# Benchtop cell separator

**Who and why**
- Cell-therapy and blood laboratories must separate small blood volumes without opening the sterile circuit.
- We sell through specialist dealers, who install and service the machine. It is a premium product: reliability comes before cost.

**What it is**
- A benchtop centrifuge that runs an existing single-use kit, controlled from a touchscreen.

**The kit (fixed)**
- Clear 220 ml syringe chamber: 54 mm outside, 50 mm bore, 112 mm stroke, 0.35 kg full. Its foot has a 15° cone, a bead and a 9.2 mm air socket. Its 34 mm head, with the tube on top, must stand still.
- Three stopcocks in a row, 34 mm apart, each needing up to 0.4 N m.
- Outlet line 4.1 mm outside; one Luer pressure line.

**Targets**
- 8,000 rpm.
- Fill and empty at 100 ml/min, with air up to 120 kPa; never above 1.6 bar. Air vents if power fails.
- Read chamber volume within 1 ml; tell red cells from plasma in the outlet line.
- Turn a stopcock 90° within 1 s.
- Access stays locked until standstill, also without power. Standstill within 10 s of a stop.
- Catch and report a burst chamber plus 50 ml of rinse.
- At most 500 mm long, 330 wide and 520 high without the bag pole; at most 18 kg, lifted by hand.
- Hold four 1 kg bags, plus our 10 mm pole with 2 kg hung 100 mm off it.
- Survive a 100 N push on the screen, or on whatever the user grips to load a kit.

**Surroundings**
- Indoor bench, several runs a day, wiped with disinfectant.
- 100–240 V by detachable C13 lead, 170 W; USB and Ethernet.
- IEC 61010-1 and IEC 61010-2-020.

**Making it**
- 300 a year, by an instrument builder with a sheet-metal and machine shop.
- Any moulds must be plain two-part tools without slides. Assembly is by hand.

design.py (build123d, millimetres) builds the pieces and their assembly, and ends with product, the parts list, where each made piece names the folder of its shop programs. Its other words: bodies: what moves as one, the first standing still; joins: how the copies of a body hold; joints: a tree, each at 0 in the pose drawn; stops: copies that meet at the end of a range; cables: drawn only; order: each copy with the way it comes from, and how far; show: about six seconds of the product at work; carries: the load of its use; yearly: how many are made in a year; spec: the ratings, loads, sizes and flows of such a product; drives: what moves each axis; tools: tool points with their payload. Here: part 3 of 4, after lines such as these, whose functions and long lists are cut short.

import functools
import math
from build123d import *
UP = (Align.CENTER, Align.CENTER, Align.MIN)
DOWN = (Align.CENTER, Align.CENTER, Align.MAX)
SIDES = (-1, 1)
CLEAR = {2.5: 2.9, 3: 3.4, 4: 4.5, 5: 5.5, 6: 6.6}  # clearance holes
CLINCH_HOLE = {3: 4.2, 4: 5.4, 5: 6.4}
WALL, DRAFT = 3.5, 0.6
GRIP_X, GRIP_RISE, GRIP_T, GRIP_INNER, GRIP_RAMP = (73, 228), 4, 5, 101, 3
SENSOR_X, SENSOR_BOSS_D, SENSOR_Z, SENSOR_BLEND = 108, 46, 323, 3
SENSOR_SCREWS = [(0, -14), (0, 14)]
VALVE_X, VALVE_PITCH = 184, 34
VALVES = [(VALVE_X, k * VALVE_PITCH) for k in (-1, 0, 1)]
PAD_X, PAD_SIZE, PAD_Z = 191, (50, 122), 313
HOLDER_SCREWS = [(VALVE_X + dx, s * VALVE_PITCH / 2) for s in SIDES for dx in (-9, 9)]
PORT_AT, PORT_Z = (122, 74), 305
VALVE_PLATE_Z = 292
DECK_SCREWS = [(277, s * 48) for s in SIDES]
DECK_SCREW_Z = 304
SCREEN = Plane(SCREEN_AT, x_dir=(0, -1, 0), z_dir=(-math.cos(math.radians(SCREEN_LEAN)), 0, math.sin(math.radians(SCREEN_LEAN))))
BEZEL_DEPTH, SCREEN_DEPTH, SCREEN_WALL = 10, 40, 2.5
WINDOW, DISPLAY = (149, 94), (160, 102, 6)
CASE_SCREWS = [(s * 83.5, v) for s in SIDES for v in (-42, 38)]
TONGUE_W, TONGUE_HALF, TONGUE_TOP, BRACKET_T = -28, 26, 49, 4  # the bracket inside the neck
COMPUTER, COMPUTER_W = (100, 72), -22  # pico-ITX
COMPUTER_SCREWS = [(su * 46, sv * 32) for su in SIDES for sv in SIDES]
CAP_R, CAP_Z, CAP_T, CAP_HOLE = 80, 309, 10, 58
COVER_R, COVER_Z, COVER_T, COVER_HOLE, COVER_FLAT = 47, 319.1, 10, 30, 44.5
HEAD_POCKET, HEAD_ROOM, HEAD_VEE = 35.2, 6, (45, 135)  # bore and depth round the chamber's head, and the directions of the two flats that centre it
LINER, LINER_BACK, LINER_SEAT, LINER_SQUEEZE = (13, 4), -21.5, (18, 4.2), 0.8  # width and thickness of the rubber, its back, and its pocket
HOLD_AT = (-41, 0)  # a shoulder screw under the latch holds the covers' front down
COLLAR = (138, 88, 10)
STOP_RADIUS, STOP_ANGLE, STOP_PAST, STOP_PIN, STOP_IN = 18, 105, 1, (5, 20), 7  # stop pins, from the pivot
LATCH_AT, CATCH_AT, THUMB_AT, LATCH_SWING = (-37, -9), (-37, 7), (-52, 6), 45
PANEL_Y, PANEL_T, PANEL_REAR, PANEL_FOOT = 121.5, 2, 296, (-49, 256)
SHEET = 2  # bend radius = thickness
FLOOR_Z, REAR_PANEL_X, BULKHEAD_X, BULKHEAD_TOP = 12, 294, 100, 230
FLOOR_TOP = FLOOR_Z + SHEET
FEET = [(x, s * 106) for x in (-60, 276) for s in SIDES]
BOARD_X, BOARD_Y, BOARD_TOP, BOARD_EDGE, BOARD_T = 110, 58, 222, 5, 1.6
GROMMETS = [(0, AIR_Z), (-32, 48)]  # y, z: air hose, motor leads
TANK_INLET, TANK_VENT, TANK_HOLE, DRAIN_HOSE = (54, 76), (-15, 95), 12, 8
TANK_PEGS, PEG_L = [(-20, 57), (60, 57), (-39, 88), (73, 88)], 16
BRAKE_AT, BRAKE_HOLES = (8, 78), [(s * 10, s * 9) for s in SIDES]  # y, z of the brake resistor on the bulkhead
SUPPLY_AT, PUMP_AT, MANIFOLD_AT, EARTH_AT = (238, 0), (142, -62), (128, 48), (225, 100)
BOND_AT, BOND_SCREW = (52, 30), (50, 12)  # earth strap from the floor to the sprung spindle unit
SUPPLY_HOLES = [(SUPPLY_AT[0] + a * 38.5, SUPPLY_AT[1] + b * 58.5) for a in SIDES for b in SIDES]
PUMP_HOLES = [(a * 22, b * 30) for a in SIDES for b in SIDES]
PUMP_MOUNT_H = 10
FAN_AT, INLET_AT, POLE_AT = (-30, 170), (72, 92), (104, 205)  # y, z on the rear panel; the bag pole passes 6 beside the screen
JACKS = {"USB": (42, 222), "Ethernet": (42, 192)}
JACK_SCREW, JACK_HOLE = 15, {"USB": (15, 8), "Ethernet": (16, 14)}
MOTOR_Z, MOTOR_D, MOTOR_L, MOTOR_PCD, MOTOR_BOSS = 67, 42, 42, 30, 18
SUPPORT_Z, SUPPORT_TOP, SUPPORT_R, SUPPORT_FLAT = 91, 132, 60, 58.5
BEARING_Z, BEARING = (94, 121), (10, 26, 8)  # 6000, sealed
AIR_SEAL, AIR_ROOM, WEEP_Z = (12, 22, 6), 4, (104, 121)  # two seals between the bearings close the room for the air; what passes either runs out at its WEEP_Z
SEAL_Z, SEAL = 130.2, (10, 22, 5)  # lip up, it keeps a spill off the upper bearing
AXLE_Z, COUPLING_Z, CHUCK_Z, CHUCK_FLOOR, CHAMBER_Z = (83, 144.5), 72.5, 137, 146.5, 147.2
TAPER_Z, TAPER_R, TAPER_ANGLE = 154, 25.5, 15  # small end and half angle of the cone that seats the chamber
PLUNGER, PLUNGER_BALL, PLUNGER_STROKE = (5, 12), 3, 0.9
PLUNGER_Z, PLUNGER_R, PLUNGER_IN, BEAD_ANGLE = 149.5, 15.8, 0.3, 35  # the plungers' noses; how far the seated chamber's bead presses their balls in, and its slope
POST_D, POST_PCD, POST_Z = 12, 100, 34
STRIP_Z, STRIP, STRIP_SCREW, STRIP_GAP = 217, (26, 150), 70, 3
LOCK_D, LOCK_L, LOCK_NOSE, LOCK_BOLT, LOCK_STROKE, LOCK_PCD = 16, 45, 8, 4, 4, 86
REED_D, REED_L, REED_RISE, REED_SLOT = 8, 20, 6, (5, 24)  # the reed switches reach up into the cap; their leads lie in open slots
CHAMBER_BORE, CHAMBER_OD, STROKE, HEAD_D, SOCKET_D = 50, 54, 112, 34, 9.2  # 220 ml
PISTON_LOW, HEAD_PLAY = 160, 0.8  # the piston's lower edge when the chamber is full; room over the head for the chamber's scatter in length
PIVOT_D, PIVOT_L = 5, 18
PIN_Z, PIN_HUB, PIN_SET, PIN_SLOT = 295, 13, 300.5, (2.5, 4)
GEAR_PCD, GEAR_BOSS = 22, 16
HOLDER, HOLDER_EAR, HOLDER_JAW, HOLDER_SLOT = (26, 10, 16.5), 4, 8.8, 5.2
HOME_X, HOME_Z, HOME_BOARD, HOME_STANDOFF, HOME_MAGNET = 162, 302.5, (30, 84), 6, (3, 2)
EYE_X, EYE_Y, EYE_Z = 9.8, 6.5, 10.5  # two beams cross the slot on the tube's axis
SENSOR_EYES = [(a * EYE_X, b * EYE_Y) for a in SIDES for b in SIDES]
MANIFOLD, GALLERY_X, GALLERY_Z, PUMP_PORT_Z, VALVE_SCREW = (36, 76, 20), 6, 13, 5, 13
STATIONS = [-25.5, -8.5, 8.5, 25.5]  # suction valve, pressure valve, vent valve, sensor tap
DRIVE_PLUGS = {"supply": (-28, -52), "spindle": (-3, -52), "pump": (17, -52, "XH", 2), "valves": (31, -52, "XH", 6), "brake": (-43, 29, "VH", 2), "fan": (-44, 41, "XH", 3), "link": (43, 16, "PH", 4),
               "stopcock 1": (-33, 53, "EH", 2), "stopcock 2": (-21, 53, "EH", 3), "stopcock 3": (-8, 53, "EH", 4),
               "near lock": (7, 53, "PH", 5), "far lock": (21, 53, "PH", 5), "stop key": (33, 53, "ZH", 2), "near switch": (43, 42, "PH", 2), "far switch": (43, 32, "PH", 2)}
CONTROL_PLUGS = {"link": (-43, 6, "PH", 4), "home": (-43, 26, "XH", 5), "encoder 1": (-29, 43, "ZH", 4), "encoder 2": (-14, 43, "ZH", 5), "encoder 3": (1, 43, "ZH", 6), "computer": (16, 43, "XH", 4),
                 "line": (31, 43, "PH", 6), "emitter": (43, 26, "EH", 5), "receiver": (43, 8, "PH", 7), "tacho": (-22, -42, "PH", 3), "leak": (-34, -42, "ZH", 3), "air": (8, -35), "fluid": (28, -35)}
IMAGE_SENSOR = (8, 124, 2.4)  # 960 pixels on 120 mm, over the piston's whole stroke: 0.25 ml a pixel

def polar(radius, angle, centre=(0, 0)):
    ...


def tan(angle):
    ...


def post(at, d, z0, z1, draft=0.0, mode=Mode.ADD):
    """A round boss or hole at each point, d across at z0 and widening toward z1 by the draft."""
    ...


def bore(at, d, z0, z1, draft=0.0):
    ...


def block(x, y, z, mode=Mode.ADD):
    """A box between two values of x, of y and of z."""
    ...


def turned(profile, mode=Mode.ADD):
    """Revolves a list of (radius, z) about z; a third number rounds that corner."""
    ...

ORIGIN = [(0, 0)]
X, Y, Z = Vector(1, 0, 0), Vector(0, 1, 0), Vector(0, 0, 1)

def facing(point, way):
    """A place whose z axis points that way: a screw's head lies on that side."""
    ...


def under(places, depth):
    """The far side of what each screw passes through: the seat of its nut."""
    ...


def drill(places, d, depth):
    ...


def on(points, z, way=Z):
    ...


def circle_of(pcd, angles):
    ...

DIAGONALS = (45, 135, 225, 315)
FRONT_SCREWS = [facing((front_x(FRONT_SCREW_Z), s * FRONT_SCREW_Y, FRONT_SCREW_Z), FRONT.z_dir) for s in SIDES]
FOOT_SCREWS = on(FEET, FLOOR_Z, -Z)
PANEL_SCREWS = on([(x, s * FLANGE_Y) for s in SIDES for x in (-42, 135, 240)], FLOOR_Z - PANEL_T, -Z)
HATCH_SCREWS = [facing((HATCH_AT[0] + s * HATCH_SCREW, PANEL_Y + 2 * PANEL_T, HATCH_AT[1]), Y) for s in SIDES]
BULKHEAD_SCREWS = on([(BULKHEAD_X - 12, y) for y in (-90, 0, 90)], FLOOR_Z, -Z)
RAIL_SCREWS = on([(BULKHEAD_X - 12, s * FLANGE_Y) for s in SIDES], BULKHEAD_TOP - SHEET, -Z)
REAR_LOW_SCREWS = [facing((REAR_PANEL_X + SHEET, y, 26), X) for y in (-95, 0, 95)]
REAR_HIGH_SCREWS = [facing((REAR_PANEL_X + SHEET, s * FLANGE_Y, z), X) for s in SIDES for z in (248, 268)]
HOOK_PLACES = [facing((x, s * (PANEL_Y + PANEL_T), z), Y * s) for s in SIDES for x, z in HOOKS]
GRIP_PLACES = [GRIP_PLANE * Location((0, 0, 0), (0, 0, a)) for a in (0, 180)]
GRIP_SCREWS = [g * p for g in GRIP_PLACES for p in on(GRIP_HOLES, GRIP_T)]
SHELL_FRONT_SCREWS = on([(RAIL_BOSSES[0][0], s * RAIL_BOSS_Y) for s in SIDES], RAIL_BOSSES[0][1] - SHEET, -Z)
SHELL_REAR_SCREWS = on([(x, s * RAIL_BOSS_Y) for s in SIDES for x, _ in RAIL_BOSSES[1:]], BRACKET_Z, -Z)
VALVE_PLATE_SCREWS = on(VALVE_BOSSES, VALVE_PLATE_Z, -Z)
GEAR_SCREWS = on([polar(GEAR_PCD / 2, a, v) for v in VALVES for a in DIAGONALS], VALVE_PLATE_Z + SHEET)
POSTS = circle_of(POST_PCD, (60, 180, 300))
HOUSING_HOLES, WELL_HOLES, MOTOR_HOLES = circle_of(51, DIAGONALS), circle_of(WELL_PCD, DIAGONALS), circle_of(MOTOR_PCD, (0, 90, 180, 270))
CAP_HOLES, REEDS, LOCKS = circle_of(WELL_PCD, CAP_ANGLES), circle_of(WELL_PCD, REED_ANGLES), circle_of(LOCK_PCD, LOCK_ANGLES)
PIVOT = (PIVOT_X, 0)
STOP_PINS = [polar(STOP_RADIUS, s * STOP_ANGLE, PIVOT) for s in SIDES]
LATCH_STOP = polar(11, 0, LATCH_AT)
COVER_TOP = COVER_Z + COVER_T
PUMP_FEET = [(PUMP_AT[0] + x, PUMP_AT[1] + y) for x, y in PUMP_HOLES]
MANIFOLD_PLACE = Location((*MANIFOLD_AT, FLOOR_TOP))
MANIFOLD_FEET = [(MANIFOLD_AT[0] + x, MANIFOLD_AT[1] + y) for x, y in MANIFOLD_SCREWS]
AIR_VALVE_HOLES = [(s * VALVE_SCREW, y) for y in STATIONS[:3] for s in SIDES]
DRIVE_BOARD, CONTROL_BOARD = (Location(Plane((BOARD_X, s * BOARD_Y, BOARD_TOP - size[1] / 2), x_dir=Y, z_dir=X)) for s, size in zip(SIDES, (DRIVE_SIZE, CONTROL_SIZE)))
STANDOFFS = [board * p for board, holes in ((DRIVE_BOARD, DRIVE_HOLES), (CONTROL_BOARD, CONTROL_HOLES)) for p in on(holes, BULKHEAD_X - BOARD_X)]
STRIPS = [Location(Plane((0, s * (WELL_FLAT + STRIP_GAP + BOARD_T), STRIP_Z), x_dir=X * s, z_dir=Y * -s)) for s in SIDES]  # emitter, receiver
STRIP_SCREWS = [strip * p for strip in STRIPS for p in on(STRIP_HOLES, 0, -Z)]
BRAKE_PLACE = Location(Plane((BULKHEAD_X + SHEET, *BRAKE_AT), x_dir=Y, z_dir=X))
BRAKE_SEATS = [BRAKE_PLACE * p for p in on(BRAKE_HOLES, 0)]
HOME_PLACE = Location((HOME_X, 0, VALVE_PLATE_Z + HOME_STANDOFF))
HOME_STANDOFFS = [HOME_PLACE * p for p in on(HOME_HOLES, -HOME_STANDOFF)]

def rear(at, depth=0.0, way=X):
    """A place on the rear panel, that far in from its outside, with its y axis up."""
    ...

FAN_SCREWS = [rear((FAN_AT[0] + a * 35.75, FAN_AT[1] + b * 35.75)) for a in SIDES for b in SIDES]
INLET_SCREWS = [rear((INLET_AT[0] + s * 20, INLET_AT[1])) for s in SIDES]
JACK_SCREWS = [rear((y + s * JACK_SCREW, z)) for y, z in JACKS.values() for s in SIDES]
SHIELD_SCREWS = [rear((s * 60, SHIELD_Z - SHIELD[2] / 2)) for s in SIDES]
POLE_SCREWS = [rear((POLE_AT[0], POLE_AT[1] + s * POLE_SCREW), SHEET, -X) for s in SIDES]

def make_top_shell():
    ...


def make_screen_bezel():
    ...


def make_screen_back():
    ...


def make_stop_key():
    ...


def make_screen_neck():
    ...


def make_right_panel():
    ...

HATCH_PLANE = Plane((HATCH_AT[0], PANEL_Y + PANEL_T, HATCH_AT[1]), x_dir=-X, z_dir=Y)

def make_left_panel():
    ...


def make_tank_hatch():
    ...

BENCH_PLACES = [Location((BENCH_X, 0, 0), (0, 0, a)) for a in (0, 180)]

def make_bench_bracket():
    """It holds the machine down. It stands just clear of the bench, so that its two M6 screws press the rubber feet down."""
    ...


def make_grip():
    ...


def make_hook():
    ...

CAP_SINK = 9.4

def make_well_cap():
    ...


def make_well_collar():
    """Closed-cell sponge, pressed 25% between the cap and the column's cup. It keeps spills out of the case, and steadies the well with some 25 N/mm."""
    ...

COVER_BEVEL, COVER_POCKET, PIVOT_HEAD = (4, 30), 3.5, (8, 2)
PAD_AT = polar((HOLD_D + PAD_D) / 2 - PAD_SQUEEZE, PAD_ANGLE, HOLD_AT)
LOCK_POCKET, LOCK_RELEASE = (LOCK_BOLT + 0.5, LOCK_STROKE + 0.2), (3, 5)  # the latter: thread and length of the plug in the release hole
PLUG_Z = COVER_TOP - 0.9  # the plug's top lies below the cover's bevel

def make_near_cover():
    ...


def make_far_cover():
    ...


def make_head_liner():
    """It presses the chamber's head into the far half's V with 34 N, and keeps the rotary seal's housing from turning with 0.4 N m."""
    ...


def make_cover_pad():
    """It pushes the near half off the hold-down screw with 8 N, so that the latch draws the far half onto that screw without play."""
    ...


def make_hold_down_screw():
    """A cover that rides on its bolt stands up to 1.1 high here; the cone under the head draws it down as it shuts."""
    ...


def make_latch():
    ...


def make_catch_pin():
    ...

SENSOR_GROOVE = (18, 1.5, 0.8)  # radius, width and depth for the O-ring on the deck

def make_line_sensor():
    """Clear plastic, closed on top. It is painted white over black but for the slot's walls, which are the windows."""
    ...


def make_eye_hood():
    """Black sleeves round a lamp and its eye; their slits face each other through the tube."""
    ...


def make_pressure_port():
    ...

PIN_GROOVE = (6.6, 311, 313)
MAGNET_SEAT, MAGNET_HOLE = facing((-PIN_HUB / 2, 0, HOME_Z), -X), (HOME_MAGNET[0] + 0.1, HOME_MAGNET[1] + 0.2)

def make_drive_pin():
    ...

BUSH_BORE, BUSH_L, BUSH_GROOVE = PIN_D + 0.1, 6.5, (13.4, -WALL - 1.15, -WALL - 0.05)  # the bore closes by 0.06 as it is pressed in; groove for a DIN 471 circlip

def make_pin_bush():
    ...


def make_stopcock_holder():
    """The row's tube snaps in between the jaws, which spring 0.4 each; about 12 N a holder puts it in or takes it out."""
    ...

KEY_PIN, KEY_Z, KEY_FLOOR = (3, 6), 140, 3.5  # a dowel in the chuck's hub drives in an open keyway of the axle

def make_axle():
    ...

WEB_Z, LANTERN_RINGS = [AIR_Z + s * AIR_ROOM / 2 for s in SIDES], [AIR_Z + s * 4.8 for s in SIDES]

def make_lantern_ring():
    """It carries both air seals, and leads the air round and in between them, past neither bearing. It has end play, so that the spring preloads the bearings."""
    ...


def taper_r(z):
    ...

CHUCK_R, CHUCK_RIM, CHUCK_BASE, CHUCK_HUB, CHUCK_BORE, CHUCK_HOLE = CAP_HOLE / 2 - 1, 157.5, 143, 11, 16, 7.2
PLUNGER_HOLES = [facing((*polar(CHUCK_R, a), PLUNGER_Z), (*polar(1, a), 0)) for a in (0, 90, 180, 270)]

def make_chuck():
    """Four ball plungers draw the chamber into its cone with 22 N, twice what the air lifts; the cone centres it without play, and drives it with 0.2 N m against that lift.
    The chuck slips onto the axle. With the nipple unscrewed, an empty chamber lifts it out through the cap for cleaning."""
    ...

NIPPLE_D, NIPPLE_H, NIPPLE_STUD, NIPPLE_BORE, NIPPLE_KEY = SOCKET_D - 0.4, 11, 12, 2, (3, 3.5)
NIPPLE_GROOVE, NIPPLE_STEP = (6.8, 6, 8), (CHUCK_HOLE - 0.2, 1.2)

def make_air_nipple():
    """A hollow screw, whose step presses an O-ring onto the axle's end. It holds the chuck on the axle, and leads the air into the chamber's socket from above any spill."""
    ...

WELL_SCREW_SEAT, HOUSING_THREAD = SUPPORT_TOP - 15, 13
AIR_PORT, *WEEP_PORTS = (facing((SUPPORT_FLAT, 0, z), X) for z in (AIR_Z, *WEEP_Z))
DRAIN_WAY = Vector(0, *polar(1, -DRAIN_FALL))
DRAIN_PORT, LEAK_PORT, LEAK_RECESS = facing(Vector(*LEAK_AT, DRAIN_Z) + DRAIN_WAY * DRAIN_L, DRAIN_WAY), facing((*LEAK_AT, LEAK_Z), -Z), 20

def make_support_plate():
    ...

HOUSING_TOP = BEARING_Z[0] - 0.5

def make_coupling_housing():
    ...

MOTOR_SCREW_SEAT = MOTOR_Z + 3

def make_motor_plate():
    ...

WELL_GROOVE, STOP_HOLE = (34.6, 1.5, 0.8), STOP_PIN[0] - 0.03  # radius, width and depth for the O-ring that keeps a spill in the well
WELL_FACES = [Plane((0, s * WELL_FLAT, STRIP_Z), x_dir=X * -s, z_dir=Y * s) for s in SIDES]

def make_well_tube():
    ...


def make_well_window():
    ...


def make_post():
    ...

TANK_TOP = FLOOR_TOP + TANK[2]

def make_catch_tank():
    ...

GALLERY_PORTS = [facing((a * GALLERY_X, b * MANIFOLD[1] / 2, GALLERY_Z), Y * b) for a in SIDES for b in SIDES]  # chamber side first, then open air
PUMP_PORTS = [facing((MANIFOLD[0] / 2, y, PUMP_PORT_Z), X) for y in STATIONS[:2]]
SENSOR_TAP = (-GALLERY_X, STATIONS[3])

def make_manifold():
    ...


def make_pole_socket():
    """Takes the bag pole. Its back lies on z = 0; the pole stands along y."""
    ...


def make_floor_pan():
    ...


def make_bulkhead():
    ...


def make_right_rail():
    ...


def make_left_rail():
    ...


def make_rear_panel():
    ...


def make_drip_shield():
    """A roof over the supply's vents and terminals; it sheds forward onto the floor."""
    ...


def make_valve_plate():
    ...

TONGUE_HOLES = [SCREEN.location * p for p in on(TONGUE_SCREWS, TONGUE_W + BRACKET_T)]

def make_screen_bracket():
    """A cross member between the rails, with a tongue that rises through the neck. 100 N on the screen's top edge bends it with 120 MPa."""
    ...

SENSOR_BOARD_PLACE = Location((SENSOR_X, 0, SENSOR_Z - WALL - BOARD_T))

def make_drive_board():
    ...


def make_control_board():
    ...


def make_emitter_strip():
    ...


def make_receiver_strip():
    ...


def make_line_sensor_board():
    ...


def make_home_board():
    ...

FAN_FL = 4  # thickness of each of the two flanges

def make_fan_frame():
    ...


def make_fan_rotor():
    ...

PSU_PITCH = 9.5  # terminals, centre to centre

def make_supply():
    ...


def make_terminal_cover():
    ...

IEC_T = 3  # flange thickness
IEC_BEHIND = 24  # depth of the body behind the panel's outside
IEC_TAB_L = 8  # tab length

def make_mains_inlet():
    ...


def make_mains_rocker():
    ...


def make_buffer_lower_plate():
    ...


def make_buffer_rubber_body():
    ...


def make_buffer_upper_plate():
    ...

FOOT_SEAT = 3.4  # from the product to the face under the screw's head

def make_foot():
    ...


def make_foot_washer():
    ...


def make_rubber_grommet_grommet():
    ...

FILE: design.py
# ======================================================================== standard parts
HEADS = {"ISO4762": {3: (5.5, 3), 4: (7, 4), 5: (8.5, 5)}, "ISO7380": {3: (5.7, 1.65), 4: (7.6, 2.2), 6: (10.5, 3.3)}, "ISO7045": {3: (5.6, 2.4)}, "TAPPING": {2.9: (5.5, 2.4)}, "ISO10642": {3: (6.72, 1.86), 4: (8.96, 2.48)}}
KEYS = {"ISO4762": {3: 2.5, 4: 3, 5: 4}, "ISO7380": {3: 2, 4: 2.5, 6: 4}, "ISO10642": {3: 2, 4: 2.5}}


def socket_recess(across, top, depth):
    with BuildSketch(Plane.XY.offset(top)) as key:
        RegularPolygon(across / 2, 6, major_radius=False)
    extrude(key.sketch, amount=-depth, mode=Mode.SUBTRACT)


@functools.cache
def make_screw(name):
    kind, size = name.split()
    d, length = (float(v) for v in size.lstrip("M").split("x"))
    across, high = HEADS[kind][d]
    r, top = across / 2, 0 if kind == "ISO10642" else high
    tip = [(0, -length), (0.3, -length), (d / 2, 0.8 * d - length)] if kind == "TAPPING" else [(0, -length), (0.38 * d, -length), (d / 2, 0.12 * d - length)]
    head = {"ISO4762": [(d / 2, 0), (r, 0), (r, high)], "ISO10642": [(d / 2, -high), (r, 0)], "ISO7380": [(d / 2, 0), (r, 0), (r, 0.15 * high), (0.8 * r, 0.62 * high), (0.45 * r, high)]}
    with BuildPart() as screw:
        turned(tip + head.get(kind, [(d / 2, 0), (r, 0), (r, 0.45 * high), (0.6 * r, high)]) + [(0, top)])
        if kind in KEYS:
            socket_recess(KEYS[kind][d], top, 0.6 * high)
        else:
            for size in ((3, 0.7), (0.7, 3)):
                with Locations((0, 0, top)):
                    Box(*size, 1.4, align=DOWN, mode=Mode.SUBTRACT)
    return screw.part


@functools.cache
def make_ring(outside, inside, high, z=0.0):
    """Washers, spacers, inserts, standoffs, bearing rings, pins and magnets."""
    with BuildPart() as ring:
        post(ORIGIN, outside, z, z + high)
        if inside:
            bore(ORIGIN, inside, z, z + high)
    return ring.part


@functools.cache
def make_nut(d, across, high):
    with BuildPart() as nut:
        with BuildSketch():
            RegularPolygon(across / 2, 6, major_radius=False)
            Circle(d / 2, mode=Mode.SUBTRACT)
        extrude(amount=high)
    return nut.part


@functools.cache
def make_clinch_nut(d):
    body, high = {3: (6.3, 1.5), 4: (7.9, 2), 5: (8.7, 2)}[d]
    with BuildPart() as nut:
        post(ORIGIN, body, 0, high)
        post(ORIGIN, CLINCH_HOLE[d], -0.9, 0)
        bore(ORIGIN, d, -0.9, high)
    return nut.part


@functools.cache
def make_o_ring(inside, cord):
    with BuildPart() as ring:
        Torus((inside + cord) / 2, cord / 2)
    return ring.part


@functools.cache
def make_pivot_screw():
    with BuildPart() as screw:
        turned([(0, -7), (1.6, -7), (2, -6.6), (2, 0), (PIVOT_D / 2 - 0.02, 0), (PIVOT_D / 2 - 0.02, PIVOT_L), (PIVOT_HEAD[0] / 2, PIVOT_L), (PIVOT_HEAD[0] / 2, PIVOT_L + PIVOT_HEAD[1]), (0, PIVOT_L + PIVOT_HEAD[1])])
        socket_recess(3, PIVOT_L + PIVOT_HEAD[1], 2)
    return screw.part


@functools.cache
def make_lip_seal(size):
    d, outside, wide = (size[0] / 2, size[1] / 2, size[2])
    with BuildPart() as seal:
        turned([(d + 0.6, 0), (outside, 0), (outside, wide), (outside - 1.2, wide), (outside - 1.2, 1.4), (d + 1.6, 1.4), (d + 1, wide - 1), (d, wide - 1), (d, wide - 2)])
    return seal.part


@functools.cache
def make_grommet():
    with BuildPart() as grommet:
        turned([(6, -2), (10, -2), (10, 0), (8, 0), (8, SHEET), (10, SHEET), (10, SHEET + 2), (6, SHEET + 2)])
    return grommet.part


@functools.cache
def make_plunger_body():
    """Its nose lies on z = 0."""
    d, long = PLUNGER
    with BuildPart() as body:
        post(ORIGIN, d, -long, 0)
        chamfer(body.edges().filter_by(GeomType.CIRCLE), 0.4)
        bore(ORIGIN, PLUNGER_BALL - 0.25, -0.2, 0)  # rolled in, keeps the ball
        bore(ORIGIN, PLUNGER_BALL + 0.1, -7.4, -0.2)
        block((-d, d), (-0.4, 0.4), (-long, 0.9 - long), Mode.SUBTRACT)
    return body.part


@functools.cache
def make_plunger_ball():
    with BuildPart() as ball:
        with Locations((0, 0, PLUNGER_STROKE - PLUNGER_IN - PLUNGER_BALL / 2)):
            Sphere(PLUNGER_BALL / 2)
    return ball.part


@functools.cache
def make_tank_vent():
    with BuildPart() as vent:
        turned([(2.5, -10), (3.6, -10), (4.1, -8), (4.1, 0), (6, 0), (12.5, 2), (12.5, 6), (4, 8), (4, 12), (2.5, 12)])
    return vent.part


@functools.cache
def make_circlip():
    """DIN 471 14 x 1."""
    inner = BUSH_GROOVE[0] / 2
    with BuildPart() as clip:
        with BuildSketch():
            with Locations((0, 0.4)):
                Circle(inner + 1.7)
            with Locations((0, -0.6 * inner)):
                Rectangle(10.1, inner, align=(Align.CENTER, Align.MAX))
            Circle(inner + 3.5, mode=Mode.INTERSECT)
            Circle(inner, mode=Mode.SUBTRACT)
            Rectangle(3.3, 2 * inner, align=(Align.CENTER, Align.MAX), mode=Mode.SUBTRACT)
            with Locations((-3.35, -7.8), (3.35, -7.8)):
                Circle(0.85, mode=Mode.SUBTRACT)
        extrude(amount=1)
    return clip.part


BARB_L = 12


@functools.cache
def make_barb():
    with BuildPart() as barb:
        add(make_nut(2, 8, 3))
        turned([(1, -4), (2.5, -4), (2.5, 0), (1.4, 0), (1.4, 8), (1.8, 8), (1.3, BARB_L), (1, BARB_L)])
    return barb.part


TRAP_L = 16


@functools.cache
def make_liquid_trap():
    """Its membrane keeps what gets into the axle out of the valves and the pump."""
    with BuildPart() as trap:
        add(make_nut(2, 8, 3))
        turned([(1, -4), (2.5, -4), (2.5, 0), (2.5, 5), (10, 7), (10, TRAP_L - 2), (1.4, TRAP_L), (1.4, TRAP_L + 8), (1.8, TRAP_L + 8), (1.3, TRAP_L + BARB_L), (1, TRAP_L + BARB_L)])
    return trap.part


@functools.cache
def make_port_part(d, long):
    """A silencer or relief valve on an M5 thread."""
    with BuildPart() as part:
        add(make_nut(2, 8, 3))
        turned([(1, -4), (2.5, -4), (2.5, 0), (1.2, 0), (1.2, 3), (d / 2, 3), (d / 2, long, 1), (0, long), (0, long - 2), (1, long - 2)])
    return part.part


ELBOW, ELBOW_AXIS, ELBOW_TAIL = 11, 6.6, 17


@functools.cache
def make_drain_elbow():
    """Its tail points along x."""
    tail = facing((ELBOW / 2, 0, ELBOW_AXIS), X)
    with BuildPart() as elbow:
        Box(ELBOW, ELBOW, 1.1 * ELBOW, align=UP)
        chamfer(elbow.edges().filter_by(Axis.Z), 1.1)
        post(ORIGIN, 10, -8, 0)
        with Locations(tail):
            Cylinder(3, 3.4, align=UP)
        with Locations(*lifted([tail], 3.4), *lifted([tail], 10.2)):
            Cone(3.5, 2.9, 6.8, align=UP)
        bore(ORIGIN, 4, -8, ELBOW_AXIS + 2.5)
        drill(lifted([tail], ELBOW_TAIL), 4, ELBOW_TAIL + ELBOW / 2)
    return elbow.part


@functools.cache
def make_earth_tag():
    with BuildPart() as tag:
        post(ORIGIN, 8, 0, 0.8)
        block((0, 14), (-1.8, 1.8), (0, 0.8))
        block((7, 14), (-1.8, 1.8), (0.8, 3.6))
        bore(ORIGIN, 4.3, 0, 0.8)
    return tag.part


@functools.cache
def make_spindle_motor():
    with BuildPart() as motor:
        post(ORIGIN, MOTOR_D, -MOTOR_L, 0)
        post(ORIGIN, MOTOR_BOSS - 0.04, 0, 2)
        bore(ORIGIN, 5.06, -MOTOR_L, 2)
        bore(ORIGIN, 20.4, -MOTOR_L + 4, -8)
        bore(MOTOR_HOLES, 3, -6.5, 0)
        block((19, 26), (-8, 8), (-30, -20))  # plug for windings and Hall sensors
    return motor.part


@functools.cache
def make_spindle_rotor():
    with BuildPart() as rotor:
        post(ORIGIN, 5, -MOTOR_L - 5, 15.5)
        post(ORIGIN, 20, -MOTOR_L + 4.05, -8.05)
    return rotor.part


@functools.cache
def make_tachometer():
    with BuildPart() as tacho:
        post(ORIGIN, 36, -MOTOR_L - 8, -MOTOR_L)
        block((16, 23), (-5, 5), (-MOTOR_L - 7, -MOTOR_L - 1))
        bore(ORIGIN, 6, -MOTOR_L - 6, -MOTOR_L)
    return tacho.part


@functools.cache
def make_coupling():
    with BuildPart() as coupling:
        turned([(2.5, 0), (9.5, 0), (9.5, 6), (8, 6), (8, 12), (9.5, 12), (9.5, 18), (3, 18), (3, 9), (2.5, 9)])
    return coupling.part


GEAR_L = (33, 38, 12)  # gearhead, motor, encoder


@functools.cache
def make_gear_motor():
    with BuildPart() as motor:
        post(ORIGIN, 28, -GEAR_L[0], 0)
        post(ORIGIN, 27.4, -sum(GEAR_L[:2]), -GEAR_L[0])
        post(ORIGIN, 28, -sum(GEAR_L), -sum(GEAR_L[:2]))
        post(ORIGIN, GEAR_BOSS, 0, 2)
        block((-19, -12), (-7, 7), (-sum(GEAR_L) + 1, -sum(GEAR_L) + 9))  # plug
        bore(ORIGIN, 6.04, -10, 2)
        bore(ORIGIN, 9.1, -12.05, -9.95)
        bore(circle_of(GEAR_PCD, DIAGONALS), 3, -5, 0)
    return motor.part


@functools.cache
def make_gear_shaft():
    with BuildPart() as shaft:
        post(ORIGIN, 5.98, -10, 16)
        post(ORIGIN, 9, -12, -10)
        block((2.5, 4), (-3, 3), (4, 16), Mode.SUBTRACT)
    return shaft.part


@functools.cache
def make_lock_coil():
    """It hangs by its nose in the cap, whose underside is z = 0."""
    with BuildPart() as coil:
        post(ORIGIN, LOCK_D, -LOCK_L, 0)
        post(ORIGIN, LOCK_NOSE, 0, CAP_T - 0.5)
        bore(ORIGIN, LOCK_BOLT + 0.06, -10, CAP_T)
        bore(ORIGIN, 8.1, -30 - LOCK_STROKE, -10)
    return coil.part


@functools.cache
def make_lock_bolt():
    r, tip = LOCK_BOLT / 2, CAP_T + LOCK_STROKE - 0.2
    with BuildPart() as bolt:
        turned([(0, -30), (4, -30), (4, -10), (r, -10), (r, tip - 1), (r - 1, tip), (0, tip)])
    return bolt.part


LEAK_L = 18


@functools.cache
def make_leak_sensor():
    with BuildPart() as sensor:
        add(make_nut(2, 14, 6))
        turned([(0, -11.3), (3.3, -8), (5, -8), (5, 0), (6, 0), (6, LEAK_L), (0, LEAK_L)])
    return sensor.part


BRAKE_FOOT, BRAKE_LUG = 2.5, (25, 7)


@functools.cache
def make_brake_resistor():
    with BuildPart() as resistor:
        block((-7, 7), (-14, 14), (0, 14))
        for s in SIDES:
            block((0, s * 14), (s * 4, s * 14), (0, BRAKE_FOOT))
        block((-1, 1), (-BRAKE_LUG[0], BRAKE_LUG[0]), (BRAKE_LUG[1] - 1, BRAKE_LUG[1] + 1))
        bore(BRAKE_HOLES, 3.2, 0, BRAKE_FOOT)
    return resistor.part


@functools.cache
def make_image_sensor():
    with BuildPart() as sensor:
        Box(*IMAGE_SENSOR, align=UP)
    return sensor.part


@functools.cache
def make_side_looker():
    """A lamp or an eye on its two legs, which looks along y."""
    with BuildPart() as part:
        block((-2.2, 2.2), (-0.8, 0.8), (EYE_Z - 4.5, EYE_Z + 1.2))
        with Locations(facing((0, 0.8, EYE_Z), Y)):
            Cone(0.75, 0.4, 0.6, align=UP)
        for s in SIDES:
            block((s, s * 1.5), (-0.25, 0.25), (-WALL, EYE_Z - 4.5))
    return part.part


PUMP_PORT = [(s * 9, 44, 26) for s in SIDES]


@functools.cache
def make_pump():
    with BuildPart() as pump:
        block((-28, 28), (-36, 36), (0, 2))
        block((-17, 17), (-4, 34), (2, 48))  # crankcase and head
        with Locations(facing((0, -4, 20), -Y)):
            Cylinder(16, 44, align=UP)
        with Locations(*[facing(p, Y) for p in PUMP_PORT]):
            Cylinder(1.7, 10, align=DOWN)
        bore(PUMP_HOLES, CLEAR[3], 0, 2)
    return pump.part


@functools.cache
def make_pump_mount():
    with BuildPart() as mount:
        post(ORIGIN, 10, 0, PUMP_MOUNT_H)
        bore(ORIGIN, 3, 0, 4)
        bore(ORIGIN, 3, PUMP_MOUNT_H - 4, PUMP_MOUNT_H)
    return mount.part


AIR_VALVE = (8, 36)  # height of its flange and of its coil

@functools.cache
def make_air_valve(ports):
    with BuildPart() as valve:
        block((-17, 17), (-7.5, 7.5), (0, AIR_VALVE[0]))
        block((-9, 9), (-7.5, 7.5), AIR_VALVE)
        bore([(s * VALVE_SCREW, 0) for s in SIDES], 3.2, 0, AIR_VALVE[0])
        bore([(k * GALLERY_X, 0) for k in ports], 1.6, 0, 4)
    return valve.part


@functools.cache
def make_jack(name):
    wide, high = JACK_HOLE[name]
    with BuildPart() as jack:
        block((-JACK_SCREW - 4, JACK_SCREW + 4), (-high / 2 - 2, high / 2 + 2), (-8, 0))
        block((-wide / 2 - 1, wide / 2 + 1), (-high / 2 - 1, high / 2 + 1), (-26, -8))
        block((-wide / 2 + 1.5, wide / 2 - 1.5), (-high / 2 + 1.5, high / 2 - 1.5), (-11, 0), Mode.SUBTRACT)  # USB A or RJ45
        bore([(s * JACK_SCREW, 0) for s in SIDES], 3, -8, 0)
    return jack.part


@functools.cache
def make_display():
    back = -SCREEN_WALL - DISPLAY[2]
    with BuildPart() as display:
        block((-DISPLAY[0] / 2, DISPLAY[0] / 2), (-DISPLAY[1] / 2, DISPLAY[1] / 2), (back, -SCREEN_WALL))
        block((-WINDOW[0] / 2 + 0.4, WINDOW[0] / 2 - 0.4), (-WINDOW[1] / 2 + 0.4, WINDOW[1] / 2 - 0.4), (-SCREEN_WALL, -0.6))  # touch glass
        block((60, 68), (-12, 12), (back - 4, back))  # plug
    return display.part


@functools.cache
def make_computer():
    top = COMPUTER_W + BOARD_T
    with BuildPart() as computer:
        block((-COMPUTER[0] / 2, COMPUTER[0] / 2), (-COMPUTER[1] / 2, COMPUTER[1] / 2), (COMPUTER_W, top))
        block((-28, 28), (-20, 28), (top, top + 3))
        for k in range(-4, 5):  # heat sink
            block((6.5 * k - 0.8, 6.5 * k + 0.8), (-20, 28), (top + 3, top + 9))
        block((-24, 24), (-35, -28), (top, top + 6))  # plugs
        block((42, 49), (-14, 22), (top, top + 6))
        bore(COMPUTER_SCREWS, 3.2, COMPUTER_W, top)
    return computer.part


# The single-use chamber, seated under the covers
CONE_Z, CONE_H, HEAD_Z = PISTON_LOW + STROKE + 20, 13, 308
PISTON_RINGS = (CONE_Z - 4, CONE_Z - 16)


FOOT_NECK, FOOT_BEAD, BARREL_BASE = 14.5, PLUNGER_R - 0.1, TAPER_Z + 0.5


def bead_z(r):
    """Height of the bead's upper slope, on which the plungers' balls bear."""
    ball = (PLUNGER_R - PLUNGER_STROKE + PLUNGER_IN + PLUNGER_BALL / 2, PLUNGER_Z)
    touch = polar(PLUNGER_BALL / 2, 180 + BEAD_ANGLE, ball)
    return touch[1] + (touch[0] - r) / tan(BEAD_ANGLE)


@functools.cache
def make_chamber_barrel():
    """Its foot snaps past the chuck's plungers with about 35 N, in or out."""
    r, outside, top, roof = CHAMBER_BORE / 2, CHAMBER_OD / 2, COVER_Z - 3, CHUCK_FLOOR + NIPPLE_H + 0.7
    foot = [(FOOT_BEAD - 0.9 * tan(BEAD_ANGLE), CHAMBER_Z), (FOOT_BEAD, CHAMBER_Z + 0.9), (FOOT_BEAD, bead_z(FOOT_BEAD)), (FOOT_NECK, bead_z(FOOT_NECK)), (FOOT_NECK, BARREL_BASE)]
    taper = [(taper_r(BARREL_BASE), BARREL_BASE), (outside, TAPER_Z + (outside - TAPER_R) / tan(TAPER_ANGLE))]
    with BuildPart() as barrel:
        turned([(1.5, PISTON_LOW), (1.5, roof), (SOCKET_D / 2, roof), (SOCKET_D / 2, CHAMBER_Z + 3.5), (8.5, CHAMBER_Z), *foot, *taper,
                (outside, CONE_Z + 1.2), (6.5, CONE_Z + CONE_H + 0.4), (6.5, HEAD_Z), (5, HEAD_Z), (5, top), (3, top), (3, CONE_Z + CONE_H), (r, CONE_Z),
                (r, PISTON_LOW), (r - 2, PISTON_LOW), (r - 2, BARREL_BASE + 3), (9, BARREL_BASE + 3), (6.6, PISTON_LOW)])
    return barrel.part


@functools.cache
def make_chamber_piston():
    r, low = CHAMBER_BORE / 2 - 0.05, CONE_Z - 20
    with BuildPart() as piston:
        turned([(r - 5, low), (r, low), (r, CONE_Z), (3, CONE_Z + CONE_H - 0.03), (0, CONE_Z + CONE_H + 1.5), (0, CONE_Z + CONE_H - 1.5), (r - 5, CONE_Z - 0.5)])
        for z in PISTON_RINGS:
            turned([(r - 2, z - 1.5), (r, z - 1.5), (r, z + 1.5), (r - 2, z + 1.5)], Mode.SUBTRACT)
    return piston.part


@functools.cache
def make_chamber_head():
    top, r = COVER_Z + HEAD_ROOM - HEAD_PLAY, HEAD_D / 2
    with BuildPart() as head:
        turned([(5.04, HEAD_Z + 0.05), (r, HEAD_Z + 0.05), (r, top - 1), (r - 1, top), (2, top), (2, top + 2), (2.3, top + 2), (1.8, top + 5), (1.2, top + 5), (1.2, HEAD_Z), (2, HEAD_Z), (2, COVER_Z - 2.9), (5.04, COVER_Z - 2.9)])
    return head.part


# ======================================================================== places of the copies
def lifted(places, z):
    return [p * Location((0, 0, z)) for p in places]


def in_screen(points, w, way=Z):
    return [SCREEN.location * p for p in on(points, w, way)]


def upright(points, z):
    return [Location((x, y, z)) for x, y in points]


HERE = Location()
BUFFERS = on(POSTS, POST_Z, -Z)
SUPPLY_PLACE = Location((*SUPPLY_AT, FLOOR_TOP), (0, 0, 90))
PUMP_Z = FLOOR_TOP + PUMP_MOUNT_H
FAN_PLACE = rear(FAN_AT, SHEET, -X)
EARTH_TAGS = [Location((*EARTH_AT, FLOOR_TOP), (0, 0, 180)), Location((*EARTH_AT, FLOOR_TOP + 4)),  # the incoming earth lies under a nut of its own
              Location((*BOND_AT, FLOOR_TOP)), Location((*BOND_SCREW, SUPPORT_Z), (180, 0, 0))]
SENSOR_PLACE = Location((SENSOR_X, 0, SENSOR_Z))
LOOKERS = [SENSOR_PLACE * Location((x, y, 0), (0, 0, 180 * (y > 0))) for x, y in SENSOR_EYES]  # lamp, eye, lamp, eye
ELBOW_PLACE = Location(Plane(DRAIN_PORT.position, x_dir=X, z_dir=DRAIN_WAY))
PLUNGERS, LINER_Z = under(PLUNGER_HOLES, CHUCK_R - PLUNGER_R), COVER_Z + LINER_SEAT[1] - LINER[1]
BARBS = [MANIFOLD_PLACE * p for p in [GALLERY_PORTS[0], *PUMP_PORTS, *on([SENSOR_TAP], MANIFOLD[2])]]
SCREWS = {  # name: standard, places
    "Foot screw": ("ISO4762 M4x8", lifted(FOOT_SCREWS, FOOT_SEAT)),
    "Panel screw": ("ISO7380 M4x8", PANEL_SCREWS[::3]),
    "Bench bracket screw": ("ISO7380 M4x10", lifted(PANEL_SCREWS[1:3] + PANEL_SCREWS[4:], SHEET)),  # these hold the side panels too
    "Hatch screw": ("ISO7380 M4x8", HATCH_SCREWS),
    "Shield screw": ("ISO7380 M4x8", SHIELD_SCREWS),
    "Bulkhead screw": ("ISO7380 M4x8", BULKHEAD_SCREWS),
    "Rail screw": ("ISO7380 M4x8", RAIL_SCREWS),
    "Rear screw": ("ISO7380 M4x8", REAR_LOW_SCREWS + REAR_HIGH_SCREWS),
    "Front screw": ("ISO7380 M4x10", FRONT_SCREWS),
    "Grip screw": ("ISO7380 M4x10", GRIP_SCREWS),
    "Shell screw": ("ISO7380 M4x8", SHELL_FRONT_SCREWS + VALVE_PLATE_SCREWS),
    "Bracket screw": ("ISO7380 M4x12", SHELL_REAR_SCREWS),
    "Deck screw": ("ISO4762 M3x20", on(DECK_SCREWS, DECK_SCREW_Z)),
    "Gear screw": ("ISO4762 M3x6", GEAR_SCREWS),
    "Holder screw": ("TAPPING 2.9x13", on(HOLDER_SCREWS, PAD_Z + HOLDER_EAR)),
    "Sensor screw": ("ISO7045 M3x12", [SENSOR_BOARD_PLACE * p for p in on(SENSOR_SCREWS, 0, -Z)]),
    "Tongue screw": ("TAPPING 2.9x13", TONGUE_HOLES),
    "Computer screw": ("TAPPING 2.9x9.5", in_screen(COMPUTER_SCREWS, COMPUTER_W + BOARD_T)),
    "Case screw": ("TAPPING 2.9x9.5", in_screen(CASE_SCREWS, -BEZEL_DEPTH - 3, -Z)),
    "Cap screw": ("ISO10642 M4x20", on(CAP_HOLES, CAP_Z + CAP_T - (CAP_SINK - 8.96) / 2)),
    "Well screw": ("ISO4762 M5x25", on(WELL_HOLES, WELL_SCREW_SEAT, -Z)),
    "Housing screw": ("ISO4762 M4x35", on(HOUSING_HOLES, MOTOR_Z, -Z)),
    "Motor screw": ("ISO4762 M3x8", on(MOTOR_HOLES, MOTOR_SCREW_SEAT)),
    "Strip screw": ("ISO7045 M3x10", STRIP_SCREWS),
    "Buffer screw": ("ISO7380 M6x8", on(POSTS, FLOOR_Z - 0.5, -Z)),
    "Bond screw": ("ISO7380 M4x8", on([BOND_SCREW], SUPPORT_Z - 0.8, -Z)),
    "Supply screw": ("ISO7380 M3x4", on(SUPPLY_HOLES, FLOOR_Z - 0.5, -Z)),  # the supply's base takes 2 mm of screw at most
    "Mount screw": ("ISO7380 M3x5", on(PUMP_FEET, FLOOR_Z, -Z)),
    "Pump screw": ("ISO7380 M3x5", on(PUMP_FEET, PUMP_Z + 2)),
    "Manifold screw": ("ISO7380 M4x8", on(MANIFOLD_FEET, FLOOR_Z, -Z)),
    "Air valve screw": ("ISO4762 M3x14", [MANIFOLD_PLACE * p for p in on(AIR_VALVE_HOLES, MANIFOLD[2] + AIR_VALVE[0])]),
    "Board screw": ("ISO7045 M3x6", lifted(STANDOFFS, BOARD_X - BULKHEAD_X + BOARD_T)),
    "Home screw": ("ISO7045 M3x6", lifted(HOME_STANDOFFS, HOME_STANDOFF + BOARD_T)),
    "Brake screw": ("ISO4762 M3x8", lifted(BRAKE_SEATS, BRAKE_FOOT)),
    "Fan screw": ("ISO7380 M4x12", FAN_SCREWS),
    "Inlet screw": ("ISO10642 M3x8", lifted(INLET_SCREWS, IEC_T + 0.08)),
    "Jack screw": ("ISO7045 M3x8", JACK_SCREWS),
    "Socket screw": ("ISO7380 M4x8", POLE_SCREWS),
}
CLINCH_NUTS = {  # name: thread, the sheet of each, places
    "Pan nut": (4, ["Floor pan-1"] * 15, under(FOOT_SCREWS, SHEET) + under(PANEL_SCREWS + REAR_LOW_SCREWS, 2 * SHEET) + under(FRONT_SCREWS, WALL + SHEET)),
    "Bulkhead nut": (4, ["Bulkhead-1"] * 3, under(BULKHEAD_SCREWS, 2 * SHEET)),
    "Right rail nut": (4, ["Right rail-1"] * 5, under(RAIL_SCREWS[:1] + REAR_HIGH_SCREWS[:2], 2 * SHEET) + under(GRIP_SCREWS[:2], GRIP_T + SHEET)),
    "Left rail nut": (4, ["Left rail-1"] * 5, under(RAIL_SCREWS[1:] + REAR_HIGH_SCREWS[2:], 2 * SHEET) + under(GRIP_SCREWS[2:], GRIP_T + SHEET)),
    "Hook nut": (5, ["Right rail-1"] * 2 + ["Left rail-1"] * 2, under(HOOK_PLACES, PANEL_T + SHEET)),
    "Hatch nut": (4, ["Left panel-1"] * 2, under(HATCH_SCREWS, 2 * PANEL_T)),
    "Shield nut": (4, ["Drip shield-1"] * 2, under(SHIELD_SCREWS, 2 * SHEET)),
    "Inlet nut": (3, ["Rear panel-1"] * 2, under(INLET_SCREWS, SHEET)),
    "Brake nut": (3, ["Bulkhead-1"] * 2, under(BRAKE_SEATS, SHEET)),
}


def screws(name):
    return [place * make_screw(SCREWS[name][0]) for place in SCREWS[name][1]]


def nuts(name):
    return [place * make_clinch_nut(CLINCH_NUTS[name][0]) for place in CLINCH_NUTS[name][2]]


def each(places, piece):
    return [place * piece for place in places]


if __name__ == "__main__":
    assembly = Compound(children=[
        HERE * make_top_shell(),  # Top shell-1
        HERE * make_right_panel(),  # Right panel-1
        HERE * make_left_panel(),  # Left panel-1
        HATCH_PLANE.location * make_tank_hatch(),  # Tank hatch-1
        *each(BENCH_PLACES, make_bench_bracket()),  # Bench bracket
        *each(GRIP_PLACES, make_grip()),  # Grip
        *each(HOOK_PLACES, make_hook()),  # Bag hook
        *each(lifted(SHELL_FRONT_SCREWS + VALVE_PLATE_SCREWS, -SHEET) + lifted(SHELL_REAR_SCREWS, -BRACKET_T - SHEET), make_ring(5, 4, 6, -6)),  # Insert
        HERE * make_well_cap(),  # Well cap-1
        Location((0, 0, CAP_Z - COLLAR[2])) * make_well_collar(),  # Well collar-1
        HERE * make_near_cover(),  # Near cover-1
        HERE * make_far_cover(),  # Far cover-1
        Location((*LATCH_AT, COVER_TOP + 0.1)) * make_latch(),  # Latch-1
        Location((*CATCH_AT, COVER_TOP)) * make_catch_pin(),  # Catch pin-1
        Location((*PIVOT, CAP_Z)) * make_pivot_screw(),  # Pivot screw-1
        Location((*LATCH_AT, COVER_TOP)) * make_pivot_screw(),  # Pivot screw-2
        Location((*HOLD_AT, CAP_Z)) * make_hold_down_screw(),  # Hold down screw-1
        Location((*LATCH_AT, COVER_TOP + PIVOT_L - 0.5)) * make_ring(10, 5.3, 0.5),  # Latch spring-1
        *each(upright(STOP_PINS, CAP_Z - STOP_IN), make_ring(STOP_PIN[0], 0, STOP_PIN[1])),  # Stop pin
        Location((*LATCH_STOP, COVER_Z + 2)) * make_ring(3, 0, 12),  # Latch stop-1
        *each(upright(LOCKS, PLUG_Z), make_ring(LOCK_RELEASE[0], 0, LOCK_RELEASE[1], -LOCK_RELEASE[1])),  # Release plug
        Location((0, 0, LINER_Z)) * make_head_liner(),  # Head liner-1
        Location((*PAD_AT, LINER_Z)) * make_cover_pad(),  # Cover pad-1
        *each(upright(REEDS, COVER_Z + 0.1), make_ring(6, 0, 3)),  # Cover magnet
        *each(upright(REEDS, CAP_Z - REED_L + REED_RISE), make_ring(REED_D - 0.05, 0, REED_L - 0.05)),  # Cover switch
        *each(upright(LOCKS, CAP_Z), make_lock_coil()),  # Lock coil
        *each(upright(LOCKS, CAP_Z), make_lock_bolt()),  # Lock bolt
        SENSOR_PLACE * make_line_sensor(),  # Line sensor-1
        SENSOR_BOARD_PLACE * make_line_sensor_board(),  # Line sensor board-1
        SENSOR_PLACE * Location((0, 0, SENSOR_GROOVE[2] / 2)) * make_o_ring(35, 1),  # Sensor seal-1
        *[SENSOR_PLACE * Location((s * EYE_X, 0, 0)) * make_eye_hood() for s in SIDES],  # Eye hood
        LOOKERS[0] * make_side_looker(),  # Red lamp-1
        LOOKERS[2] * make_side_looker(),  # Green lamp-1
        *each(LOOKERS[1::2], make_side_looker()),  # Line eye
        Location((*PORT_AT, PORT_Z)) * make_pressure_port(),  # Pressure port-1
        Location((*PORT_AT, PORT_Z - 10)) * make_nut(8, 13, 4),  # Port nut-1
        HERE * make_valve_plate(),  # Valve plate-1
        *each(upright(VALVES, VALVE_PLATE_Z), make_gear_motor()),  # Stopcock motor
        *each(upright(VALVES, VALVE_PLATE_Z), make_gear_shaft()),  # Stopcock shaft
        *each(upright(VALVES, 0), make_drive_pin()),  # Drive pin
        *each([facing((x + PIN_HUB / 2, y, PIN_SET), X) for x, y in VALVES], make_ring(3, 0, 4, -4)),  # Pin screw
        *each(upright(VALVES, sum(PIN_GROOVE[1:]) / 2), make_o_ring(6.5, 1.5)),  # Pin seal
        *each(lifted([place * MAGNET_SEAT for place in upright(VALVES, 0)], -MAGNET_HOLE[1]), make_ring(HOME_MAGNET[0], 0, HOME_MAGNET[1])),  # Home magnet
        *each(HOME_STANDOFFS, make_ring(CLINCH_HOLE[3], 3, HOME_STANDOFF)),  # Home standoff
        HOME_PLACE * make_home_board(),  # Home board-1
        *each(upright(VALVES, PAD_Z), make_pin_bush()),  # Pin bush
        *each(upright(VALVES, PAD_Z + BUSH_GROOVE[1] + 0.05), make_circlip()),  # Bush clip
        *each(upright([(VALVE_X, s * VALVE_PITCH / 2) for s in SIDES], PAD_Z), make_stopcock_holder()),  # Stopcock holder
        SCREEN.location * make_screen_bezel(),  # Screen bezel-1
        SCREEN.location * make_screen_back(),  # Screen back-1
        SCREEN.location * make_screen_neck(),  # Screen neck-1
        SCREEN.location * make_display(),  # Display-1
        SCREEN.location * make_computer(),  # Computer-1
        SCREEN.location * make_stop_key(),  # Stop key-1
        HERE * make_screen_bracket(),  # Screen bracket-1
        HERE * make_support_plate(),  # Support plate-1
        HERE * make_well_tube(),  # Well tube-1
        HERE * make_axle(),  # Axle-1
        HERE * make_lantern_ring(),  # Lantern ring-1
        HERE * make_chuck(),  # Chuck-1
        facing((KEY_FLOOR + 0.2, 0, KEY_Z), X) * make_ring(KEY_PIN[0], 0, KEY_PIN[1]),  # Chuck pin-1
        *each(PLUNGERS, make_plunger_body()),  # Chuck plunger
        *each(PLUNGERS, make_plunger_ball()),  # Plunger ball
        Location((0, 0, CHUCK_FLOOR)) * make_air_nipple(),  # Air nipple-1
        HERE * make_coupling_housing(),  # Coupling housing-1
        HERE * make_motor_plate(),  # Motor plate-1
        *[Location((0, 0, z)) * make_ring(15.1, BEARING[0], BEARING[2]) for z in BEARING_Z],  # Bearing inner ring
        *[Location((0, 0, z)) * make_ring(BEARING[1], 15.2, BEARING[2]) for z in BEARING_Z],  # Bearing outer ring
        Location((0, 0, HOUSING_TOP)) * make_ring(25.7, 22.4, 0.5),  # Preload spring-1
        Location((0, 0, SEAL_Z)) * make_lip_seal(SEAL),  # Shaft seal-1
        *[facing((0, 0, z + s * AIR_SEAL[2]), Z * -s) * make_lip_seal(AIR_SEAL) for s, z in zip(SIDES, WEB_Z)],  # Air seal
        *[Location((0, 0, z)) * make_o_ring(24, 1) for z in LANTERN_RINGS],  # Lantern seal
        Location((0, 0, CHUCK_FLOOR + sum(NIPPLE_GROOVE[1:]) / 2)) * make_o_ring(6.5, 1.5),  # Chuck seal-1
        Location((0, 0, (AXLE_Z[1] + CHUCK_FLOOR - NIPPLE_STEP[1]) / 2)) * make_o_ring(5, 1),  # Nipple seal-1
        Location((0, 0, SUPPORT_TOP + WELL_GROOVE[2] / 2)) * make_o_ring(68, 1),  # Well seal-1
        ELBOW_PLACE * make_drain_elbow(),  # Drain elbow-1
        LEAK_PORT * make_leak_sensor(),  # Leak sensor-1
        Location((0, 0, COUPLING_Z)) * make_coupling(),  # Coupling-1
        Location((0, 0, MOTOR_Z)) * make_spindle_motor(),  # Spindle motor-1
        Location((0, 0, MOTOR_Z)) * make_spindle_rotor(),  # Spindle rotor-1
        Location((0, 0, MOTOR_Z)) * make_tachometer(),  # Tachometer-1
        *each(upright(POSTS, POST_Z), make_post()),  # Post
        *each(BUFFERS, make_buffer_lower_plate()),  # Buffer stud plate
        *each(BUFFERS, make_buffer_rubber_body()),  # Buffer rubber
        *each(BUFFERS, make_buffer_upper_plate()),  # Buffer nut plate
        *each([face.location for face in WELL_FACES], make_well_window()),  # Well window
        STRIPS[0] * make_emitter_strip(),  # Emitter strip-1
        STRIPS[1] * make_receiver_strip(),  # Receiver strip-1
        STRIPS[1] * Location((0, 0, BOARD_T)) * make_image_sensor(),  # Image sensor-1
        *each(lifted(STRIP_SCREWS, -BOARD_T - STRIP_GAP), make_ring(6, 3.2, STRIP_GAP)),  # Strip spacer
        HERE * make_chamber_barrel(),  # Chamber barrel-1
        HERE * make_chamber_piston(),  # Chamber piston-1
        *[Location((0, 0, z)) * make_o_ring(45.6, 2.3) for z in PISTON_RINGS],  # Piston ring
        HERE * make_chamber_head(),  # Chamber head-1
        MANIFOLD_PLACE * make_manifold(),  # Manifold-1
        *each([MANIFOLD_PLACE * Location((0, y, MANIFOLD[2])) for y in STATIONS[:2]], make_air_valve((-1, 0, 1))),  # Air valve
        MANIFOLD_PLACE * Location((0, STATIONS[2], MANIFOLD[2])) * make_air_valve(SIDES),  # Vent valve-1
        *each(BARBS, make_barb()),  # Hose barb
        AIR_PORT * make_liquid_trap(),  # Liquid trap-1
        MANIFOLD_PLACE * GALLERY_PORTS[1] * make_port_part(10, 24),  # Relief valve-1
        *each([MANIFOLD_PLACE * p for p in GALLERY_PORTS[2:]], make_port_part(7, 13)),  # Air filter
        Location((*PUMP_AT, PUMP_Z)) * make_pump(),  # Pump-1
        *each(upright(PUMP_FEET, FLOOR_TOP), make_pump_mount()),  # Pump mount
        HERE * make_floor_pan(),  # Floor pan-1
        HERE * make_bulkhead(),  # Bulkhead-1
        HERE * make_right_rail(),  # Right rail-1
        HERE * make_left_rail(),  # Left rail-1
        HERE * make_rear_panel(),  # Rear panel-1
        HERE * make_drip_shield(),  # Drip shield-1
        rear(POLE_AT) * make_pole_socket(),  # Pole socket-1
        *each(upright(FEET, FLOOR_Z), make_foot()),  # Foot
        *each(upright(FEET, FLOOR_Z), make_foot_washer()),  # Foot washer
        *each([facing((BULKHEAD_X, y, z), X) for y, z in GROMMETS], make_grommet()),  # Grommet
        HERE * make_catch_tank(),  # Catch tank-1
        *each(upright([TANK_INLET, TANK_VENT], TANK_TOP), make_rubber_grommet_grommet()),  # Tank grommet
        Location((*TANK_VENT, TANK_TOP + 2)) * make_tank_vent(),  # Tank vent-1
        *each(upright(TANK_PEGS, FLOOR_Z), make_ring(CLINCH_HOLE[3], 3, PEG_L)),  # Tank peg
        *each(STANDOFFS, make_ring(CLINCH_HOLE[3], 3, BOARD_X - BULKHEAD_X)),  # Standoff
        DRIVE_BOARD * make_drive_board(),  # Drive board-1
        CONTROL_BOARD * make_control_board(),  # Control board-1
        BRAKE_PLACE * make_brake_resistor(),  # Brake resistor-1
        SUPPLY_PLACE * make_supply(),  # Power supply-1
        *each(on(SUPPLY_HOLES, FLOOR_Z, -Z), make_ring(7, 3.2, 0.5)),  # Supply washer
        SUPPLY_PLACE * make_terminal_cover(),  # Terminal cover-1
        *each(upright([EARTH_AT, BOND_AT], FLOOR_Z), make_ring(4, 0, 12)),  # Earth stud
        *each(EARTH_TAGS, make_earth_tag()),  # Earth tag
        Location((*EARTH_AT, FLOOR_TOP + 0.8)) * make_nut(4, 7, 3.2),  # Earth nut-1
        *each(upright([EARTH_AT], FLOOR_TOP + 4.8) + upright([BOND_AT], FLOOR_TOP + 0.8), make_nut(4, 7, 5)),  # Earth lock nut
        *each(on(POSTS, FLOOR_Z, -Z), make_ring(12, 6.4, 0.5)),  # Buffer washer
        rear(INLET_AT) * make_mains_inlet(),  # Mains inlet-1
        rear(INLET_AT) * make_mains_rocker(),  # Mains rocker-1
        FAN_PLACE * make_fan_frame(),  # Fan frame-1
        FAN_PLACE * make_fan_rotor(),  # Fan rotor-1
        *each(under(FAN_SCREWS, SHEET + FAN_FL), make_nut(4, 7, 5)),  # Fan nut
        rear(JACKS["USB"], SHEET) * make_jack("USB"),  # USB jack-1
        rear(JACKS["Ethernet"], SHEET) * make_jack("Ethernet"),  # Ethernet jack-1
        *screws("Foot screw"),  # Foot screw
        *screws("Panel screw"),  # Panel screw
        *screws("Bench bracket screw"),  # Bench bracket screw
        *screws("Hatch screw"),  # Hatch screw
        *screws("Shield screw"),  # Shield screw
        *screws("Bulkhead screw"),  # Bulkhead screw
        *screws("Rail screw"),  # Rail screw
        *screws("Rear screw"),  # Rear screw
        *screws("Front screw"),  # Front screw
        *screws("Grip screw"),  # Grip screw
        *screws("Shell screw"),  # Shell screw
        *screws("Bracket screw"),  # Bracket screw
        *screws("Deck screw"),  # Deck screw
        *screws("Gear screw"),  # Gear screw
        *screws("Holder screw"),  # Holder screw
        *screws("Sensor screw"),  # Sensor screw
        *screws("Tongue screw"),  # Tongue screw
        *screws("Computer screw"),  # Computer screw
        *screws("Case screw"),  # Case screw
        *screws("Cap screw"),  # Cap screw
        *screws("Well screw"),  # Well screw
        *screws("Housing screw"),  # Housing screw
        *screws("Motor screw"),  # Motor screw
        *screws("Strip screw"),  # Strip screw
        *screws("Buffer screw"),  # Buffer screw
        *screws("Bond screw"),  # Bond screw
        *screws("Supply screw"),  # Supply screw
        *screws("Mount screw"),  # Mount screw
        *screws("Pump screw"),  # Pump screw
        *screws("Manifold screw"),  # Manifold screw
        *screws("Air valve screw"),  # Air valve screw
        *screws("Board screw"),  # Board screw
        *screws("Home screw"),  # Home screw
        *screws("Brake screw"),  # Brake screw
        *screws("Fan screw"),  # Fan screw
        *screws("Inlet screw"),  # Inlet screw
        *screws("Jack screw"),  # Jack screw
        *screws("Socket screw"),  # Socket screw
        *nuts("Pan nut"),  # Pan nut
        *nuts("Bulkhead nut"),  # Bulkhead nut

        *nuts("Right rail nut"),  # Right rail nut
        *nuts("Left rail nut"),  # Left rail nut
        *nuts("Hook nut"),  # Hook nut
        *nuts("Hatch nut"),  # Hatch nut
        *nuts("Shield nut"),  # Shield nut
        *nuts("Inlet nut"),  # Inlet nut
        *nuts("Brake nut"),  # Brake nut
    ])


# ======================================================================== cables and hoses
def cable(d, finish, *through):
    """A cable through these points, each with its direction."""
    return {"d": d, "finish": finish, "through": [["frame", [round(v, 2) for v in p], [round(v, 3) for v in way]] for p, way in through]}


def lead(d, finish, *corners):
    """A cable along straight runs, rounded at each corner."""
    points = [Vector(c) for c in corners]
    ways = [(b - a).normalized() for a, b in zip(points, points[1:])]
    runs = [(b - a).length for a, b in zip(points, points[1:])]
    through = [(points[0], ways[0])]
    for k, corner in enumerate(points[1:-1]):
        room = min(runs[k] * (0.9 if k == 0 else 0.48), runs[k + 1] * (0.9 if k == len(runs) - 2 else 0.48))
        cut = min(max(4 * d * tan(ways[k].get_angle(ways[k + 1]) / 2), 2 * d), room)
        through += [(corner - ways[k] * cut, ways[k]), (corner + ways[k + 1] * cut, ways[k + 1])]
    return cable(d, finish, *through, (points[-1], ways[-1]))


def into(board, name, out, across=0, up=0):
    """The last run into a socket on one of the two main boards."""
    u, v = (DRIVE_PLUGS if board is DRIVE_BOARD else CONTROL_PLUGS)[name][:2]
    return [(board * Location((u + across, v + up, w))).position for w in (out, BOARD_T + 1)]


def from_above(board, name, out, z, across=0, up=0):
    corner, socket = into(board, name, out, across, up)
    return [(corner.X, corner.Y, z), corner, socket]


def terminal(k, out):
    """The run into the supply's terminal k: live, neutral, earth, two minus, two plus."""
    x, z = SUPPLY_AT[0] + 40.75 - PSU_PITCH * k, FLOOR_TOP + 18.3
    return [(x, out, z + 30), (x, out, z), (x, SUPPLY_AT[1] + 74, z)]


def inlet_tab(y, z, out):
    x = REAR_PANEL_X + SHEET - IEC_BEHIND - IEC_TAB_L
    return [(x - run, INLET_AT[0] + y, INLET_AT[1] + z) for run in (0, out)]


def down_the_neck(u, x):
    low = SCREEN.from_local_coords((u, -106, -18))
    return [SCREEN.from_local_coords((u, -35 if abs(u) < 20 else -58, -18)), low, (x, low.Y, low.Z)]
